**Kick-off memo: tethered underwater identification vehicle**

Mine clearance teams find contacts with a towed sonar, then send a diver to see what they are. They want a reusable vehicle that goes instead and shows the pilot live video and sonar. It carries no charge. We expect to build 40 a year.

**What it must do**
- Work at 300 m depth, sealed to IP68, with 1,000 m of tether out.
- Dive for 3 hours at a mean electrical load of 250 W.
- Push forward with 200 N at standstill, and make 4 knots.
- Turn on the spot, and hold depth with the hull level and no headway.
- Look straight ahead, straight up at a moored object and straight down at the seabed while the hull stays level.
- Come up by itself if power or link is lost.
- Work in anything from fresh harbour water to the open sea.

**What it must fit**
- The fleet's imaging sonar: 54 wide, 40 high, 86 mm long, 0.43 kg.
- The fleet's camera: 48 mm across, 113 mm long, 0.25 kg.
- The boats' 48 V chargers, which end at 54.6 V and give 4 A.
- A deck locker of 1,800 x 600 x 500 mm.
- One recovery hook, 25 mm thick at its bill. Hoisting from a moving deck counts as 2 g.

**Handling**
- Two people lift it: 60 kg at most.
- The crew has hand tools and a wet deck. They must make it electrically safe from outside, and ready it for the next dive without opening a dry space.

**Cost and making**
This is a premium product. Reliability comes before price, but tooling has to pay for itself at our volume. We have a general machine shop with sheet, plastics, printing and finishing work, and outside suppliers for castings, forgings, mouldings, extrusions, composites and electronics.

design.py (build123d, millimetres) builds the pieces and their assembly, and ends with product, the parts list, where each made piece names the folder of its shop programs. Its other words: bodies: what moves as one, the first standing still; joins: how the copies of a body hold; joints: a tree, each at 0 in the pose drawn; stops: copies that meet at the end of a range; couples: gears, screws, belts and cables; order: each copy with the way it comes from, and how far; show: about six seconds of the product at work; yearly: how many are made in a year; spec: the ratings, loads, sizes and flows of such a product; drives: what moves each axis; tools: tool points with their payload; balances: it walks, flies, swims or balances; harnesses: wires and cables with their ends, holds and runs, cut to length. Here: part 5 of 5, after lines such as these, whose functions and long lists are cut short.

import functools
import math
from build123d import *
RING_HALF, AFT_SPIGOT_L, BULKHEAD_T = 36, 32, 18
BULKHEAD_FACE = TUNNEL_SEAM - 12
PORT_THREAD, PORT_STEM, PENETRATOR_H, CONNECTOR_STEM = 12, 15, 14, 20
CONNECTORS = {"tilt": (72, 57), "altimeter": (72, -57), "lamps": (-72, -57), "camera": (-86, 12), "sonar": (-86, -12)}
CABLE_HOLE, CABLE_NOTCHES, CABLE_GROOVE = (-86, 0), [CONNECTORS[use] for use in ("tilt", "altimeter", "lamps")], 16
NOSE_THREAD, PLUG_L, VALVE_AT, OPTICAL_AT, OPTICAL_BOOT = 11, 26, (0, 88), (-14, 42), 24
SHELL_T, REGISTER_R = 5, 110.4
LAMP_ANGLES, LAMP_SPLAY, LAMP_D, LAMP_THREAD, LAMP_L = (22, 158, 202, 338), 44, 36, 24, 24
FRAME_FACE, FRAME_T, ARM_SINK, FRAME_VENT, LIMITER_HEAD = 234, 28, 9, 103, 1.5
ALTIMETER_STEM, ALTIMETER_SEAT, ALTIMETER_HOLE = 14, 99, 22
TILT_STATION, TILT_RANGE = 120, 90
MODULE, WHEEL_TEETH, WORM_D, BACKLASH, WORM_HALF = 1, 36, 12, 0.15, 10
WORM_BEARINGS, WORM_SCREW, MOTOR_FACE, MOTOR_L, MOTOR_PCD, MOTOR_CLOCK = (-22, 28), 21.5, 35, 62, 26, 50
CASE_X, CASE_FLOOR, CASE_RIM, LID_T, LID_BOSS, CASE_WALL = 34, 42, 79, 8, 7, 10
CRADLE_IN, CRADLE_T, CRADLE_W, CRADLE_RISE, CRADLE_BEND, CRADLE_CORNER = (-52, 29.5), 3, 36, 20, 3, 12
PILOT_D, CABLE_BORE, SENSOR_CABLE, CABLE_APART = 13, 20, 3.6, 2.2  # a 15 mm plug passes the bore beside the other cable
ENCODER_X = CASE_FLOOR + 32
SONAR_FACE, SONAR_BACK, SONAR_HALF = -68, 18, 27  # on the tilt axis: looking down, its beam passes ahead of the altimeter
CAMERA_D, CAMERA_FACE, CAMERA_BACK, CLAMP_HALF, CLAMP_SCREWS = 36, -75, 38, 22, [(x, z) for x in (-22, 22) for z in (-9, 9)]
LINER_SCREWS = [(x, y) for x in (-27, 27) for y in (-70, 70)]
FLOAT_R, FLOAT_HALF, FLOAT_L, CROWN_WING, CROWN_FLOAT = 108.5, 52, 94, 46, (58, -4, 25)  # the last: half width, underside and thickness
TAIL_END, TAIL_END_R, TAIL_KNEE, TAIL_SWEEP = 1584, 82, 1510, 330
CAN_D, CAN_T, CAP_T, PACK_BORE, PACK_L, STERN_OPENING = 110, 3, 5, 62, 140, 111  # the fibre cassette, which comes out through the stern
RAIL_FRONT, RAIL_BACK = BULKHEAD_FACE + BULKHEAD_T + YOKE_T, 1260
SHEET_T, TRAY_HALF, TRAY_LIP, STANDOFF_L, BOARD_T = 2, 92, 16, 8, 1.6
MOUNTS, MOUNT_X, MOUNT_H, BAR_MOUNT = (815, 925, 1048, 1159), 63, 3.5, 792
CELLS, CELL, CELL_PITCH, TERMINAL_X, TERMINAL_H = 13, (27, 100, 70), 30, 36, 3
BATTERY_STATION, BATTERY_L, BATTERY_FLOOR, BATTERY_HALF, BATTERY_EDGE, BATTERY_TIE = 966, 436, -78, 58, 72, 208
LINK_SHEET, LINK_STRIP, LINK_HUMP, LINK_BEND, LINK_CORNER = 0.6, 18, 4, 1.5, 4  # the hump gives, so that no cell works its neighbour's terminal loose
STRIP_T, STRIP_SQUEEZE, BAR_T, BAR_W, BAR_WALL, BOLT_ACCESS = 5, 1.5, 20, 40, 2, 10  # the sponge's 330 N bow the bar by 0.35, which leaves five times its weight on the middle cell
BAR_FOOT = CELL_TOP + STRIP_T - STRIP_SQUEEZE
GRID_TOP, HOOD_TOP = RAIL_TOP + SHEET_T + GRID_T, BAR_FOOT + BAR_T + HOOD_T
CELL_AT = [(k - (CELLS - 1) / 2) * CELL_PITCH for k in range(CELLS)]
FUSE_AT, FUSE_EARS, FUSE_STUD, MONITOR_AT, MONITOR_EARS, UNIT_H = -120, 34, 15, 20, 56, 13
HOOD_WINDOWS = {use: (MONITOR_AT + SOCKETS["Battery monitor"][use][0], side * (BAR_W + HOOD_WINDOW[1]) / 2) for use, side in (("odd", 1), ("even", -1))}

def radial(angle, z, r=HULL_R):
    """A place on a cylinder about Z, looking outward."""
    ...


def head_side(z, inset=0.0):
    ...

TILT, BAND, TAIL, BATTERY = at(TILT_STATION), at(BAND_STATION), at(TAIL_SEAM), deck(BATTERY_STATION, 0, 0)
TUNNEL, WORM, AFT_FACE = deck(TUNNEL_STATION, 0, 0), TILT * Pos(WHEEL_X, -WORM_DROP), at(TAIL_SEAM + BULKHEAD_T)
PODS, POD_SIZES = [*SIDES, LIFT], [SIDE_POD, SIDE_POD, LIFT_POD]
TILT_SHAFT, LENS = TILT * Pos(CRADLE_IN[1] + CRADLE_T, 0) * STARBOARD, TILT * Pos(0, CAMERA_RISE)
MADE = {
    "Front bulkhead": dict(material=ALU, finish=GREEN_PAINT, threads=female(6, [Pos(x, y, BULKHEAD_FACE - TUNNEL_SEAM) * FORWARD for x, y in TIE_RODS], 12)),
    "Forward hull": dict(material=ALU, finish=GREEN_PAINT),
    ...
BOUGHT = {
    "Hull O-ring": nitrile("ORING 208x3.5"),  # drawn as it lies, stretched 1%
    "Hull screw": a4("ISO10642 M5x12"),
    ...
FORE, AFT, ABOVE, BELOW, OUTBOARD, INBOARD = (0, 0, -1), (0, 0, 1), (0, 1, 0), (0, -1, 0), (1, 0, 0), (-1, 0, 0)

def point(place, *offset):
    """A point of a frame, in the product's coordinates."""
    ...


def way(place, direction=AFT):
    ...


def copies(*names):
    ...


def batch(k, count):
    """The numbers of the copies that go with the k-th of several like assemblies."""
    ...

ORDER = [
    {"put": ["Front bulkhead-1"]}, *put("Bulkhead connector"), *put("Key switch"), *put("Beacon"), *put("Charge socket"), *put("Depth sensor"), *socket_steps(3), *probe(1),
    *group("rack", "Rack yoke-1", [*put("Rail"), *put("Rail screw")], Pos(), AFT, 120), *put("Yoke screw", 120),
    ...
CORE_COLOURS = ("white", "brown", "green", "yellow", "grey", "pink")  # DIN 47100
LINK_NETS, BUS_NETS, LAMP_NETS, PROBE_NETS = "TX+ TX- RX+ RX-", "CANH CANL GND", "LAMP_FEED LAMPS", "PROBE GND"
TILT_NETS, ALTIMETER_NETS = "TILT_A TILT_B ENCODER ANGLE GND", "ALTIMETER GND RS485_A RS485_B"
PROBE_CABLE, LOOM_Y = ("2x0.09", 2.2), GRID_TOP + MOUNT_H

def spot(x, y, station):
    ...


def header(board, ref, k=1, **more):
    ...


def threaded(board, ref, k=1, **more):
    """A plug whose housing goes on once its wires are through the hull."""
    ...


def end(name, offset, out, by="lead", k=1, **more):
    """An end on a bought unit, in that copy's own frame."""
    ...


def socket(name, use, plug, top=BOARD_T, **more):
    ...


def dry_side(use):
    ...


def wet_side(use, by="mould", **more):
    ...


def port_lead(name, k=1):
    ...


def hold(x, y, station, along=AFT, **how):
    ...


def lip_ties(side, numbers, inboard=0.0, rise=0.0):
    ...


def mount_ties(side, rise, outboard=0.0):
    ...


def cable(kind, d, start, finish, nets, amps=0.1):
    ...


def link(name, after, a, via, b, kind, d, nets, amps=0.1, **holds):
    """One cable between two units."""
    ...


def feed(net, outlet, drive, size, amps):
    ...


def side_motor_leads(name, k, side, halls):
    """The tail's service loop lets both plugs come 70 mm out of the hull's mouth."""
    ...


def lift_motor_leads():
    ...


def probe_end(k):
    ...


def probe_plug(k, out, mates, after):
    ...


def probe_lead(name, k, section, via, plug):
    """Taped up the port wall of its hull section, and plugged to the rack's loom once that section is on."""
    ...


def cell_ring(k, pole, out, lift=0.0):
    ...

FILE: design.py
def balance_leads(name, side, use):
    """A sense wire from each cell link of one side, taped along the bar and led up through the hood to the monitor."""
    tab, tapes, (window, across_bar) = 2 - (CELL_PITCH + LINK_STRIP) / 2, {"front": -53, "back": 64}, HOOD_WINDOWS[use]
    taps, runs = {}, [["plug", 62, spot(across_bar, HOOD_TOP + 28, BATTERY_STATION + window), "fork"], *[["fork", abs(x - window) + 8, tape] for tape, x in tapes.items()]]
    if side > 0:
        taps[f"B{CELLS}"], tapes["first"] = cell_ring(1, 1, (-0.85, 0.5, 0), 0.8), -130
        runs.append(["front", 78, "first", 95, spot(45, 12, 770), f"B{CELLS}"])
    for k in range(side > 0, CELLS - 1, 2):
        net, x = f"B{CELLS - 1 - k}", CELL_AT[k] + CELL_PITCH / 2 + tab
        branch = "front" if x < tapes["front"] else "back" if x > tapes["back"] else "fork"
        start = tapes.get(branch, window)
        taps[net] = end("Cell link", (tab, 0, LINK_SHEET), (0, -0.6 * side, 0.8), "weld", k + 1)
        runs.append([branch, round(abs(x - start) + 14), spot(side * 26, 9, BATTERY_STATION + (x + start) / 2), net])
    return {"name": name, "after": f"Terminal screw-{2 * CELLS}", "runs": runs, "ends": {"plug": socket("Battery monitor", use, f"XH {len(taps)}", UNIT_H, after=HOODED), **taps},
            "holds": {"fork": hold(across_bar, HOOD_TOP - 6, BATTERY_STATION + window, BELOW),
                      **{tape: hold(side * (BAR_W / 2 + 1.3), BAR_FOOT + BAR_T / 2, BATTERY_STATION + x, by="tape", on="Hold down bar-1") for tape, x in tapes.items()}},
            "wires": [[net, f"plug.{pin}", f"{net}.1", "AWG26 white PTFE", 0.1] for pin, net in enumerate(taps, 1)]}


def cradle_cable(use, start, side, length, points, amps):
    """Leaves the cradle along the tilt axis, and twists in a loop between two split rubber bushes; with these out, its moulded plug passes trunnion and frame."""
    y, (x, _) = side * CABLE_APART, CABLE_HOLE
    via = [length, *[point(TILT, *p) for p in points], "trunnion", 163, point(TILT, -78, y, 1), point(TILT, -98, y, 30), spot(x, y, FRAME_FACE), "frame", 124]
    return link(f"{use.title()} cable", "Frame grommet-1", start, via, wet_side(use), "3 pairs AWG28 PUR robot cable", SENSOR_CABLE, LINK_NETS + " +24V GND", amps,
                trunnion=hold(CRADLE_IN[0] - 9.5, y, TILT_STATION, INBOARD, by="Trunnion grommet-1"), frame=hold(x, y, FRAME_FACE + FRAME_T - 4, by="Frame grommet-1"))


def lamp_lead(k, side):
    """Each lamp comes with two potted leads."""
    return end("Lamp", (0, 5 * side, -LAMP_L), FORE, k=k)


def lamp_link(name, first, before, splice, behind, second, amps, **holds):
    """The leads of two lamps meet in a resin-potted splice."""
    return {"name": name, "after": NOSE_OPEN, "holds": holds, "ends": {"a": lamp_lead(first, -1), "splice": {**splice, "by": "splice"}, "b": lamp_lead(second, 1)},
            "runs": [["a", *before, "splice"], ["splice", *behind, "b"]], "cables": [cable("2x0.25 PUR", 3.2, *ends, LAMP_NETS, amps) for ends in (("a", "splice"), ("splice", "b"))]}


def on_shell(angle, station, along):
    r, _ = head_side(station, SHELL_T + 2)
    return hold(*radial(angle, station, r).position, along, by="tape", on="Head shell-1", after=NOSE_OPEN)


ALONG_BATTERY = ["mount1", 112, "mount2", 125, "mount3", 113, "mount4"]
SERVICE_LOOP = [spot(*p) for p in ((-16, 36, 1168), (-12, 60, 1215), (24, 68, 1256), (62, 66, 1215), (62, 62, 1185), (24, 62, 1148), (-14, 54, 1188))]  # lets the aft bulkhead stand 300 off
CASSETTE_LOOP = [spot(*p) for p in ((50, -2, 1332), (0, -48, 1338), (-48, -5, 1344), (-10, 45, 1350), (40, 28, 1355), (48, -10, 1361))]  # lets the cassette come right out before it is unplugged
PROBE_PLUGS = {2: (-73, 10, 1085), 3: (-84, 44, 1205)}  # each within a finger's reach of its section's aft mouth
BENCH, HOODED, NOSE_OPEN, CLOSED = "Board screw-24", "Bar screw-4", "Altimeter screw-4", "Steady screw-4"
HARNESSES = [
    {"name": "Cell lead", "after": HOODED, "runs": [["cell", 150, spot(36, 20, 748), spot(42, 42, 785), spot(42, 38, 822), "fuse"]], "wires": [[f"B{CELLS}", "cell.1", "fuse.1", "AWG12 red silicone", 20]],
     "ends": {"cell": cell_ring(1, 1, INBOARD), "fuse": end("Fuse", (-FUSE_STUD, 0, UNIT_H), ABOVE, "ring M5")}},
    {"name": "Return lead", "after": HOODED, "runs": [["cell", 120, spot(-33, 16, 1183), spot(-2, 28, 1174), "hood", 135, spot(2, 37, 1085), spot(0, 59, 1050), "monitor"]],
     "wires": [["B0", "cell.1", "monitor.1", "AWG12 black silicone", 20]], "holds": {"hood": hold(6, HOOD_TOP + 2.5, 1135, FORE, by="tape", on="Terminal hood-1")},
     "ends": {"cell": cell_ring(CELLS, 0, OUTBOARD), "monitor": end("Battery monitor", (43, 0, UNIT_H), AFT)}},
    balance_leads("Starboard balance leads", 1, "odd"),
    balance_leads("Port balance leads", -1, "even"),
    {"name": "Battery leads", "after": CLOSED,
     "ends": {"plug": header("Power board", "J1"), "fuse": end("Fuse", (FUSE_STUD, 0, UNIT_H), (-0.6, -0.8, 0), "ring M5"), "monitor": end("Battery monitor", (-43, 0, UNIT_H), AFT)},
     "holds": {"tie": hold(0, HOOD_TOP + MOUNT_H + 4, BAR_MOUNT, tie=f"Tie mount-{2 * len(MOUNTS) + 1}")},
     "runs": [["plug", 104, spot(20, 48, 738), spot(4, 36, 766), "tie"], ["tie", 77, spot(-22, 37, 826), "fuse"], ["tie", 185, spot(-14, 51, 828), spot(-4, 61, 920), "monitor"]],
     "wires": [["BAT", "fuse.1", "plug.2", "AWG12 red silicone", 20], ["GND", "monitor.1", "plug.1", "AWG12 black silicone", 20]]},
    {"name": "Aft power", "after": CLOSED, "holds": mount_ties(1, 3.6),
     "ends": {"out1": header("Power board", "J3"), "out2": header("Power board", "J2"), "starboard": header("Thruster drive", "J1", 2), "port": header("Thruster drive", "J1", 3)},
     "runs": [["out1", 115, spot(60, 32, 742), "mount1"], ["out2", 115, spot(50, 32, 742), "mount1"], {"via": ALONG_BATTERY, "cover": "twisted"},
              ["mount4", 80, spot(74, 30, 1196), "starboard"], ["mount4", 120, spot(40, 10, 1182), spot(-4, 32, 1194), "port"]],
     "wires": feed("STARBOARD", "out1", "starboard", "AWG16", 8.3) + feed("PORT", "out2", "port", "AWG16", 8.3)},
    {"name": "Forward power", "after": BENCH, "holds": lip_ties(1, (2, 3)), "ends": {"out": header("Power board", "J4"), "lift": header("Thruster drive", "J1")},
     "runs": [["lift", 85, spot(82, 32, 526), "lip2", 92, "lip3", 85, spot(78, 30, 704), "out"]], "wires": feed("LIFT", "out", "lift", "AWG18", 3.6)},
    link("Key lead", BENCH, port_lead("Key switch"), [60, spot(84, 3, 462), "lip1", 72, "lip2", 65, spot(72, 22, 600)], threaded("Power board", "J6"), "2x0.14", 2.6, "KEY_FEED KEY", 0.01,
         **lip_ties(1, (1, 2), 2.8, -4)),
    link("Charge lead", BENCH, port_lead("Charge socket"), [105, spot(-60, 12, 450), "wall", 130, spot(70, 14, 458), "lip1", 165, spot(58, 36, 570)], threaded("Power board", "J5"), "2x0.5", 4, "CHARGE GND", 4,
         wall=hold(0, 16, BULKHEAD_FACE + BULKHEAD_T + 2.2, OUTBOARD, by="tape", on="Front bulkhead-1"), **lip_ties(1, (1,))),
    *side_motor_leads("Starboard", 1, 1, [65, spot(26, 22, 1196)]),
    *side_motor_leads("Port", 2, -1, [60, spot(-66, 22, 1196)]),
    *lift_motor_leads(),
    link("Camera tail", BENCH, dry_side("camera"), [67, "lip1", 132, "lip2", 115, spot(-50, 32, 676)], socket("Ethernet switch", "camera", "GH 6", fitted_in_place=True),
         "3 pairs AWG28 screened", SENSOR_CABLE, LINK_NETS + " +24V GND", 0.4, **lip_ties(-1, (1, 2), 2)),
    link("Sonar tail", BENCH, dry_side("sonar"), [70, spot(-87, -10, 460), "lip1", 132, "lip2", 120, spot(-60, 30, 692)], socket("Ethernet switch", "sonar", "GH 6", fitted_in_place=True),
         "3 pairs AWG28 screened", SENSOR_CABLE, LINK_NETS + " +24V GND", 0.5, **lip_ties(-1, (1, 2), -2)),
    {"name": "Signal loom", "after": CLOSED,
     "holds": {**lip_ties(-1, (2,), 2.8, -4.2), **lip_ties(-1, (3,)), **mount_ties(-1, 2.2), "hood": hold(-34, HOOD_TOP + 1.2, 1130, (0.5, 0, 0.87), by="tape", on="Terminal hood-1")},
     "ends": {"bus": header("Control board", "J4"), "in": socket("Battery monitor", "in", "GH 3", UNIT_H), "out": socket("Battery monitor", "out", "GH 3", UNIT_H), "port": header("Thruster drive", "J4", 3),
              "optic": end("Fibre converter", (26, 0, BOARD_T + 5.5), OUTBOARD, "LC"), "tail": end("Optical connector", (0, 0, -CONNECTOR_STEM), FORE, "LC")},
     "runs": [["bus", 70, spot(-82, 20, 594), "lip2", 97, "lip3", 100, *ALONG_BATTERY, 95, spot(-82, 24, 1204), "port"], ["optic", 48, "mount1"],
              ["mount2", 122, spot(-60, 26, 946), spot(-34, 58, 958), "in"], ["out", 124, spot(-34, 58, 1014), spot(-60, 26, 1026), "mount3"],
              ["mount3", 96, spot(-57, 20, 1094), "hood", 430, *SERVICE_LOOP, "tail"]],
     "cables": [cable("3x0.09 twisted", 2.6, "bus", "in", BUS_NETS), cable("3x0.09 twisted", 2.6, "out", "port", BUS_NETS), {"kind": "fibre", "d": 2, "from": "optic", "to": "tail"}]},
    link("Aft bus", CLOSED, header("Thruster drive", "J5", 3), [120, spot(-60, 26, 1234), spot(-10, 26, 1228)], header("Thruster drive", "J4", 2), "3x0.09 twisted", 2.6, BUS_NETS),
    link("Forward bus", BENCH, header("Control board", "J3"), [53, spot(0, 24, 530)], header("Thruster drive", "J5"), "3x0.09 twisted", 2.6, BUS_NETS),
    link("Control supply", BENCH, header("Power board", "J7"), [67, spot(0, 30, 605)], header("Control board", "J1"), "4x0.34", 4.2, "CONTROL>+24V GND ARM COIL", 1.8),
    link("Computer supply", BENCH, header("Power board", "J8"), [62, spot(-5, 26, 656)], socket("Computer", "supply", "GH 4"), "4x0.14", 3.2, "COMPUTER COMPUTER GND GND", 0.8),
    link("Converter supply", BENCH, header("Power board", "J9"), [150, spot(-10, 40, 672), spot(-62, 42, 692)], socket("Fibre converter", "supply", "GH 2"), "2x0.14", 2.6, "CONVERTER GND", 0.3),
    link("Switch supply", BENCH, header("Power board", "J10"), [65, spot(0, 24, 693)], socket("Ethernet switch", "supply", "GH 3"), "2x0.14", 2.6, "SWITCH - GND", 0.95),
    link("Command link", BENCH, header("Control board", "J2"), [90, spot(-64, 26, 620), spot(-68, 24, 646)], socket("Computer", "bus", "GH 3"), "3x0.09 twisted", 2.6, "TX RX GND"),
    link("Computer patch", BENCH, socket("Computer", "net", "GH 4"), [70, spot(-30, 26, 678)], socket("Ethernet switch", "computer", "GH 4"), "2 pairs AWG28 twisted", 2.8, LINK_NETS),
    link("Converter patch", BENCH, socket("Ethernet switch", "link", "GH 4"), [70, spot(-48, 24, 716)], socket("Fibre converter", "net", "GH 4"), "2 pairs AWG28 twisted", 2.8, LINK_NETS),
    link("Tilt tail", BENCH, dry_side("tilt"), [155, spot(55, 57, 462), spot(0, 48, 492)], threaded("Control board", "J5"), "5x0.14", 3.8, TILT_NETS, 0.7),
    link("Lamp tail", BENCH, dry_side("lamps"), [145, spot(-66, -50, 458), spot(-53, -22, 470), spot(-62, 24, 484)], threaded("Control board", "J6"), "2x0.25", 3.2, LAMP_NETS, 1),
    link("Altimeter tail", BENCH, dry_side("altimeter"), [85, spot(56, -50, 458), "yoke", 135, spot(-20, -18, 470), spot(-32, 20, 484)], threaded("Control board", "J7"), "4x0.14 twisted", 3.2, ALTIMETER_NETS, 0.2,
         yoke=hold(10, -37, RAIL_FRONT + 1.8, INBOARD, by="tape", on="Rack yoke-1")),
    link("Depth lead", BENCH, port_lead("Depth sensor"), [175, spot(-12, -62, 468), spot(-38, -12, 468), spot(-45, 22, 484)], threaded("Control board", "J8"), "4x0.09", 2.8, "+3V3 SCL SDA - GND"),
    link("Beacon lead", BENCH, port_lead("Beacon"), [130, spot(-14, 68, 476), spot(-44, 34, 508)], threaded("Control board", "J9"), "3x0.09", 2.6, "+12V PING GND"),
    {"name": "Leak loom", "after": CLOSED,
     "holds": {"yoke": hold(-52, -24, RAIL_FRONT + 1.3, ABOVE, by="tape", on="Rack yoke-1"), **lip_ties(-1, (1, 2, 3), -2.4, -4.2), **mount_ties(-1, 1, 3.4)},
     "ends": {"board": header("Control board", "J10"), "bow": probe_end(1), "fore": hold(-93, 12, 550, by="splice"), "aft": hold(-68, 4, 1130, by="splice"),
              "battery": probe_plug(2, AFT, "Battery bay probe.b", "@main hull"), "stern": probe_plug(3, FORE, "Stern probe.b", "@aft hull")},
     "runs": [["bow", 90, spot(-46, -76, 450), "yoke", 92, spot(-66, 4, 460), "lip1", 54, "fore"], ["fore", 88, spot(-80, 30, 520), "board"],
              ["fore", 83, "lip2", 97, "lip3", 100, *ALONG_BATTERY[:-2], 85, "aft"], ["aft", 36, "battery"], ["aft", 31, "mount4", 66, "stern"]],
     "cables": [cable(*PROBE_CABLE, *ends, PROBE_NETS) for ends in (("board", "fore"), ("fore", "bow"), ("fore", "aft"), ("aft", "battery"), ("aft", "stern"))]},
    probe_lead("Battery bay probe", 2, "Main hull-1", [122, spot(-88, 6, 996), spot(-76, 12, 1035)], probe_plug(2, FORE, "Leak loom.battery", "@main hull")),
    probe_lead("Stern probe", 3, "Aft hull-1", [92, spot(-98, 26, 1238)], probe_plug(3, AFT, "Leak loom.stern", "@aft hull")),

    cradle_cable("camera", end("Camera", (8, -8, CAMERA_BACK), AFT), 1, 140, [(-10, 30, 62), (-33, 12, 40), (-35, 3, 18)], 0.4),
    cradle_cable("sonar", end("Sonar", (8, -6, SONAR_BACK), AFT), -1, 108, [(-13, -6, 44), (-35, -3, 20)], 0.5),
    link("Tilt cable", "Frame screw-4", end("Tilt gland", (0, 0, PENETRATOR_H), AFT), [143, spot(63, 68, 188), spot(*CONNECTORS["tilt"], FRAME_FACE), "float", 88], wet_side("tilt"), "5x0.14 PUR", 3.8, TILT_NETS, 0.7,
         float=hold(CONNECTORS["tilt"][0], FLOAT_HALF + 2.1, 290, by="tape", on="Tunnel float-2")),
    {"name": "Tilt case wires", "after": "Encoder post-2",
     "ends": {"gland": end("Tilt gland", (0, 0, -CASE_WALL), FORE), "motor": end("Tilt motor", (0, 16, MOTOR_L - 8), ABOVE, "solder", row=way(WORM), pitch=4),
              "encoder": end("Encoder", (ENCODER_X, 0, 21), INBOARD, "solder", row=way(TILT, ABOVE), pitch=2)},
     "runs": [["gland", 60, "motor"], ["gland", 68, point(TILT, 66, 2, 50), "encoder"]],
     "wires": [[net, f"gland.{pin}", to, f"AWG26 {colour} PTFE", 0.7] for pin, (net, to, colour) in
               enumerate(zip(TILT_NETS.split(), "motor.1 motor.2 encoder.1 encoder.2 encoder.3".split(), CORE_COLOURS), 1)]},
    link("Altimeter cable", NOSE_OPEN, end("Altimeter", (0, ALTIMETER_STEM, 0), ABOVE), [255, spot(14, -82, 197), spot(60, -64, 210), spot(*CONNECTORS["altimeter"], FRAME_FACE + FRAME_T)], wet_side("altimeter"),
         "4x0.14 twisted PUR", 3.2, ALTIMETER_NETS, 0.2),
    link("Lamp cable", NOSE_OPEN, lamp_lead(3, 1), [115, "side", 145, spot(*CONNECTORS["lamps"], FRAME_FACE), "float", 88], wet_side("lamps"), "2x0.25 PUR", 3.2, LAMP_NETS, 1,
         side=on_shell(215, 150, AFT), float=hold(CONNECTORS["lamps"][0], -FLOAT_HALF - 1.8, 290, by="tape", on="Tunnel float-1", after="Wet plug-3")),
    lamp_link("Port lamp link", 3, [38], hold(-48, 0, 76, ABOVE), [38], 2, 0.75),
    lamp_link("Upper lamp link", 2, [112, spot(-52, 62, 88), "port", 42], hold(-56, 88, 165), [100, "roof", 135, "starboard", 112, spot(52, 62, 84)], 1, 0.5,
         port=on_shell(125, 125, AFT), roof=on_shell(90, 224, OUTBOARD), starboard=on_shell(55, 125, FORE)),
    lamp_link("Starboard lamp link", 1, [38], hold(48, 0, 76, BELOW), [38], 4, 0.25),

    {"name": "Cassette jumper", "after": "Optical plug-2", "runs": [["hull", 430, *CASSETTE_LOOP, "pack"]], "cables": [{"kind": "fibre", "d": 2, "from": "hull", "to": "pack"}],
     "ends": {use: end("Optical plug", (PLUG_L, 0, OPTICAL_BOOT), OUTBOARD, "mould", k, after="@cassette") for k, use in enumerate(("hull", "pack"), 1)}},
    {"name": "Tether", "after": "Fibre pack-1", "cables": [{"kind": "yellow fibre", "d": 0.9, "from": "pack", "to": "boat"}],  # the pack's own fibre, which runs on without a joint
     "runs": [["pack", 559, spot(0, 1, TAIL_END - 40), spot(0, 0, TAIL_END + 20), "boat"]],
     "ends": {"pack": end("Fibre pack", (0, PACK_BORE / 2, 43), (0, -0.35, 0.94), "weld"), "boat": {"by": "open", "at": spot(0, 0, TAIL_END + 400), "out": way(Pos(), FORE)}}},
]


def propeller_body(k, size, n, name):
    return [f"{name}-1", f"{size} shaft-{n}", f"{size} rotor-{n}", *[f"{piece}-{i}" for piece in ("Motor bearing inner", "Propeller bush") for i in batch(k, 2)],
            *[f"{piece}-{k}" for piece in ("Coupling hub", "Hub set screw", "Inner magnet ring", "Outer magnet ring", "Hub bush")]]


def thruster_joins(k, size, n, name):
    return [[f"{size} stator-{n}", f"{size} housing-{n}", "glue"], [f"{size} rotor-{n}", f"{size} shaft-{n}", "glue"],
            *[[f"Motor bearing inner-{i}", f"{size} shaft-{n}", "press"] for i in batch(k, 2)],
            [f"Inner magnet ring-{k}", f"Coupling hub-{k}", "glue"], *[[f"{piece}-{k}", f"Barrier cup-{k}", "glue"] for piece in ("Can sleeve", "Spindle sleeve")],
            *[[piece, f"{name}-1", "press"] for piece in (f"Outer magnet ring-{k}", f"Hub bush-{k}", *[f"Propeller bush-{i}" for i in batch(k, 2)])],
            [f"Motor bearing outer-{2 * k}", f"Bearing shield-{k}", "press"], [f"Thruster plug-{k}", f"{size} lead tube-{n}", "glue"],
            [f"Inner magnet ring-{k}", f"Outer magnet ring-{k}", "magnet"]]  # the rings never touch: they pass torque through the can, and slip beyond 2.2 N m

THRUSTERS = {"starboard": (1, "Side", 1, "Starboard propeller"), "port": (2, "Side", 2, "Port propeller"), "lift": (3, "Lift", 1, "Lift propeller")}
RATINGS = {"Side": {"rated": 1.2, "peak": 2.0, "speed": 18000}, "Lift": {"rated": 0.4, "peak": 0.8, "speed": 24000}}

product = {
    "name": "Seascan underwater identification vehicle",
    "yearly": 40,
    "pieces": {**{name: {"folder": name.lower().replace(" ", "_"), **piece} for name, piece in MADE.items()}, **BOUGHT},
    "bodies": {
        "hull": ["Front bulkhead-1"],
        "cradle": copies("Cradle", "Tilt shaft", "Shaft washer", "Worm wheel", "Wheel key", "Wheel circlip", "Encoder magnet", "Idle trunnion", "Trunnion screw", "Trunnion grommet",
                         "Cheek screw", "Camera clamp", "Clamp screw", "Camera", "Camera port", "Camera light", "Sonar"),
        "worm": copies("Worm", "Worm set screw", "Worm bearing inner", "Tilt motor shaft"),
        **{f"{name} rotor": propeller_body(*parts) for name, parts in THRUSTERS.items()},
    },
    "joins": [  # screws into metal also get medium threadlocker, which is not listed
        *[join for parts in THRUSTERS.values() for join in thruster_joins(*parts)],
        *[[lug, half, "weld"] for lug, half in zip(copies("Bail lug"), copies("Band"))],  # TIG fillets
        *[[standoff, "Forward tray-1" if k < 24 else "Aft tray-1", "press"] for k, standoff in enumerate(copies("Standoff"))],  # self-clinching
        *[[insert, f"Tunnel mouth-{1 + (y > 0)}", "press"] for insert, (_, y) in zip(copies("Liner insert"), LINER_SCREWS)],  # knurled and melted in
        *[[insert, piece, "press"] for insert, piece in zip(copies("Bracket insert"), ["Window bracket-1"] * 3 + ["Altimeter backing-1"])],  # knurled and melted in
        *[[insert, "Head frame-1", "press"] for insert in copies("Head insert", "Float insert", "Rod limiter", "Arm limiter", "Liner limiter")],
        *[[insert, "Tail fairing-1", "press"] for insert in copies("Guide insert")],  # knurled and melted in
        *[[mouth, "Tunnel spider-1", "glue"] for mouth in copies("Tunnel mouth")],
        *[[bearing, "Worm-1", "press"] for bearing in copies("Worm bearing inner")],
        *[[mount, "Cell grid-1", "glue"] for mount in copies("Tie mount")[:-1]], [copies("Tie mount")[-1], "Terminal hood-1", "glue"],
        *[[name, section, "glue"] for name, section in zip(copies("Leak probe"), copies("Front bulkhead", "Main hull", "Aft hull"))],
        ["Trunnion grommet-1", "Idle trunnion-1", "press"], ["Frame grommet-1", "Head frame-1", "press"], ["Trunnion bush-1", "Tilt case-1", "press"], ["Idle bush-1", "Trunnion post-1", "press"],
        *[[pin, piece, "press"] for pin, pad in zip(copies("Stop pin"), copies("Stop pad")) for piece in ("Trunnion post-1", pad)],
        ["Encoder magnet-1", "Tilt shaft-1", "glue"], ["Cassette cap-1", "Cassette can-1", "glue"], ["Cell strip-1", "Hold down bar-1", "glue"],
        *[[rod, f"Tunnel float-{k // 2 + 1}", "glue"] for k, rod in enumerate(copies("Tie rod"))],
        ["Crown float-1", "Front bulkhead-1", "glue"], ["Camera clamp-1", "Camera-1", "clamp"],
    ],
    "joints": [
        {"name": "tilt", "type": "hinge", "on": "hull", "moves": "cradle", "at": point(TILT), "axis": way(TILT, OUTBOARD), "range": [-TILT_RANGE, TILT_RANGE]},
        {"name": "worm", "type": "hinge", "on": "hull", "moves": "worm", "at": point(WORM), "axis": way(WORM)},
        *[{"name": name, "type": "hinge", "on": "hull", "moves": f"{name} rotor", "at": point(frame), "axis": way(frame)} for name, frame in zip(THRUSTERS, PODS)],
    ],
    "couples": [{"follows": "worm", "drive": "tilt", "ratio": WHEEL_TEETH, "between": ["Worm-1", "Worm wheel-1"]}],
    "stops": [{"joint": "tilt", "at": TILT_RANGE, "between": ["Cradle-1", "Stop pad-1"]}, {"joint": "tilt", "at": -TILT_RANGE, "between": ["Cradle-1", "Stop pad-2"]}],
    "drives": [
        {"joint": "tilt", "by": ["Tilt motor-1", "Tilt motor shaft-1"], "rated": 3, "peak": 5, "speed": 30},  # through the worm at 35% efficiency
        *[{"joint": name, "by": [f"{size} stator-{n}", f"{size} rotor-{n}"], **RATINGS[size]} for name, (_, size, n, _) in THRUSTERS.items()],
    ],
    "tools": [{"on": "Camera-1", "at": point(LENS, 0, 0, CAMERA_FACE), "payload_kg": 0}],
    "balances": True,
    "harnesses": HARNESSES,
    "order": ORDER,
    "show": [
        {"move": {"starboard": 1080, "port": -1080}, "seconds": 1.5, "steady": True},
        {"move": {"starboard": 1620, "port": -540, "lift": 720}, "seconds": 1, "steady": True},
        {"light": True, "seconds": 0.3},
        {"move": {"tilt": -TILT_RANGE, "lift": 1800, "starboard": 1980, "port": -900}, "seconds": 1.5},
        {"move": {"tilt": 45, "lift": 720}, "seconds": 1.5},
        {"move": {"tilt": 0, "starboard": 1440, "port": -360}, "seconds": 0.8},
    ],
    "spec": {"size": [1583, 518, 435], "grams": 50000, "volts": 48, "watts": 250, "run_hours": 3, "ip": 68,
             "loads": [{"on": "Bail-1", "newtons": 1060, "way": way(BAND, ABOVE), "at": point(BAND, 0, 202, 45)},  # hoisted at 2 g
                       {"on": "Side housing-1", "newtons": 100, "way": way(Pos(), FORE)}]},  # full thrust
}
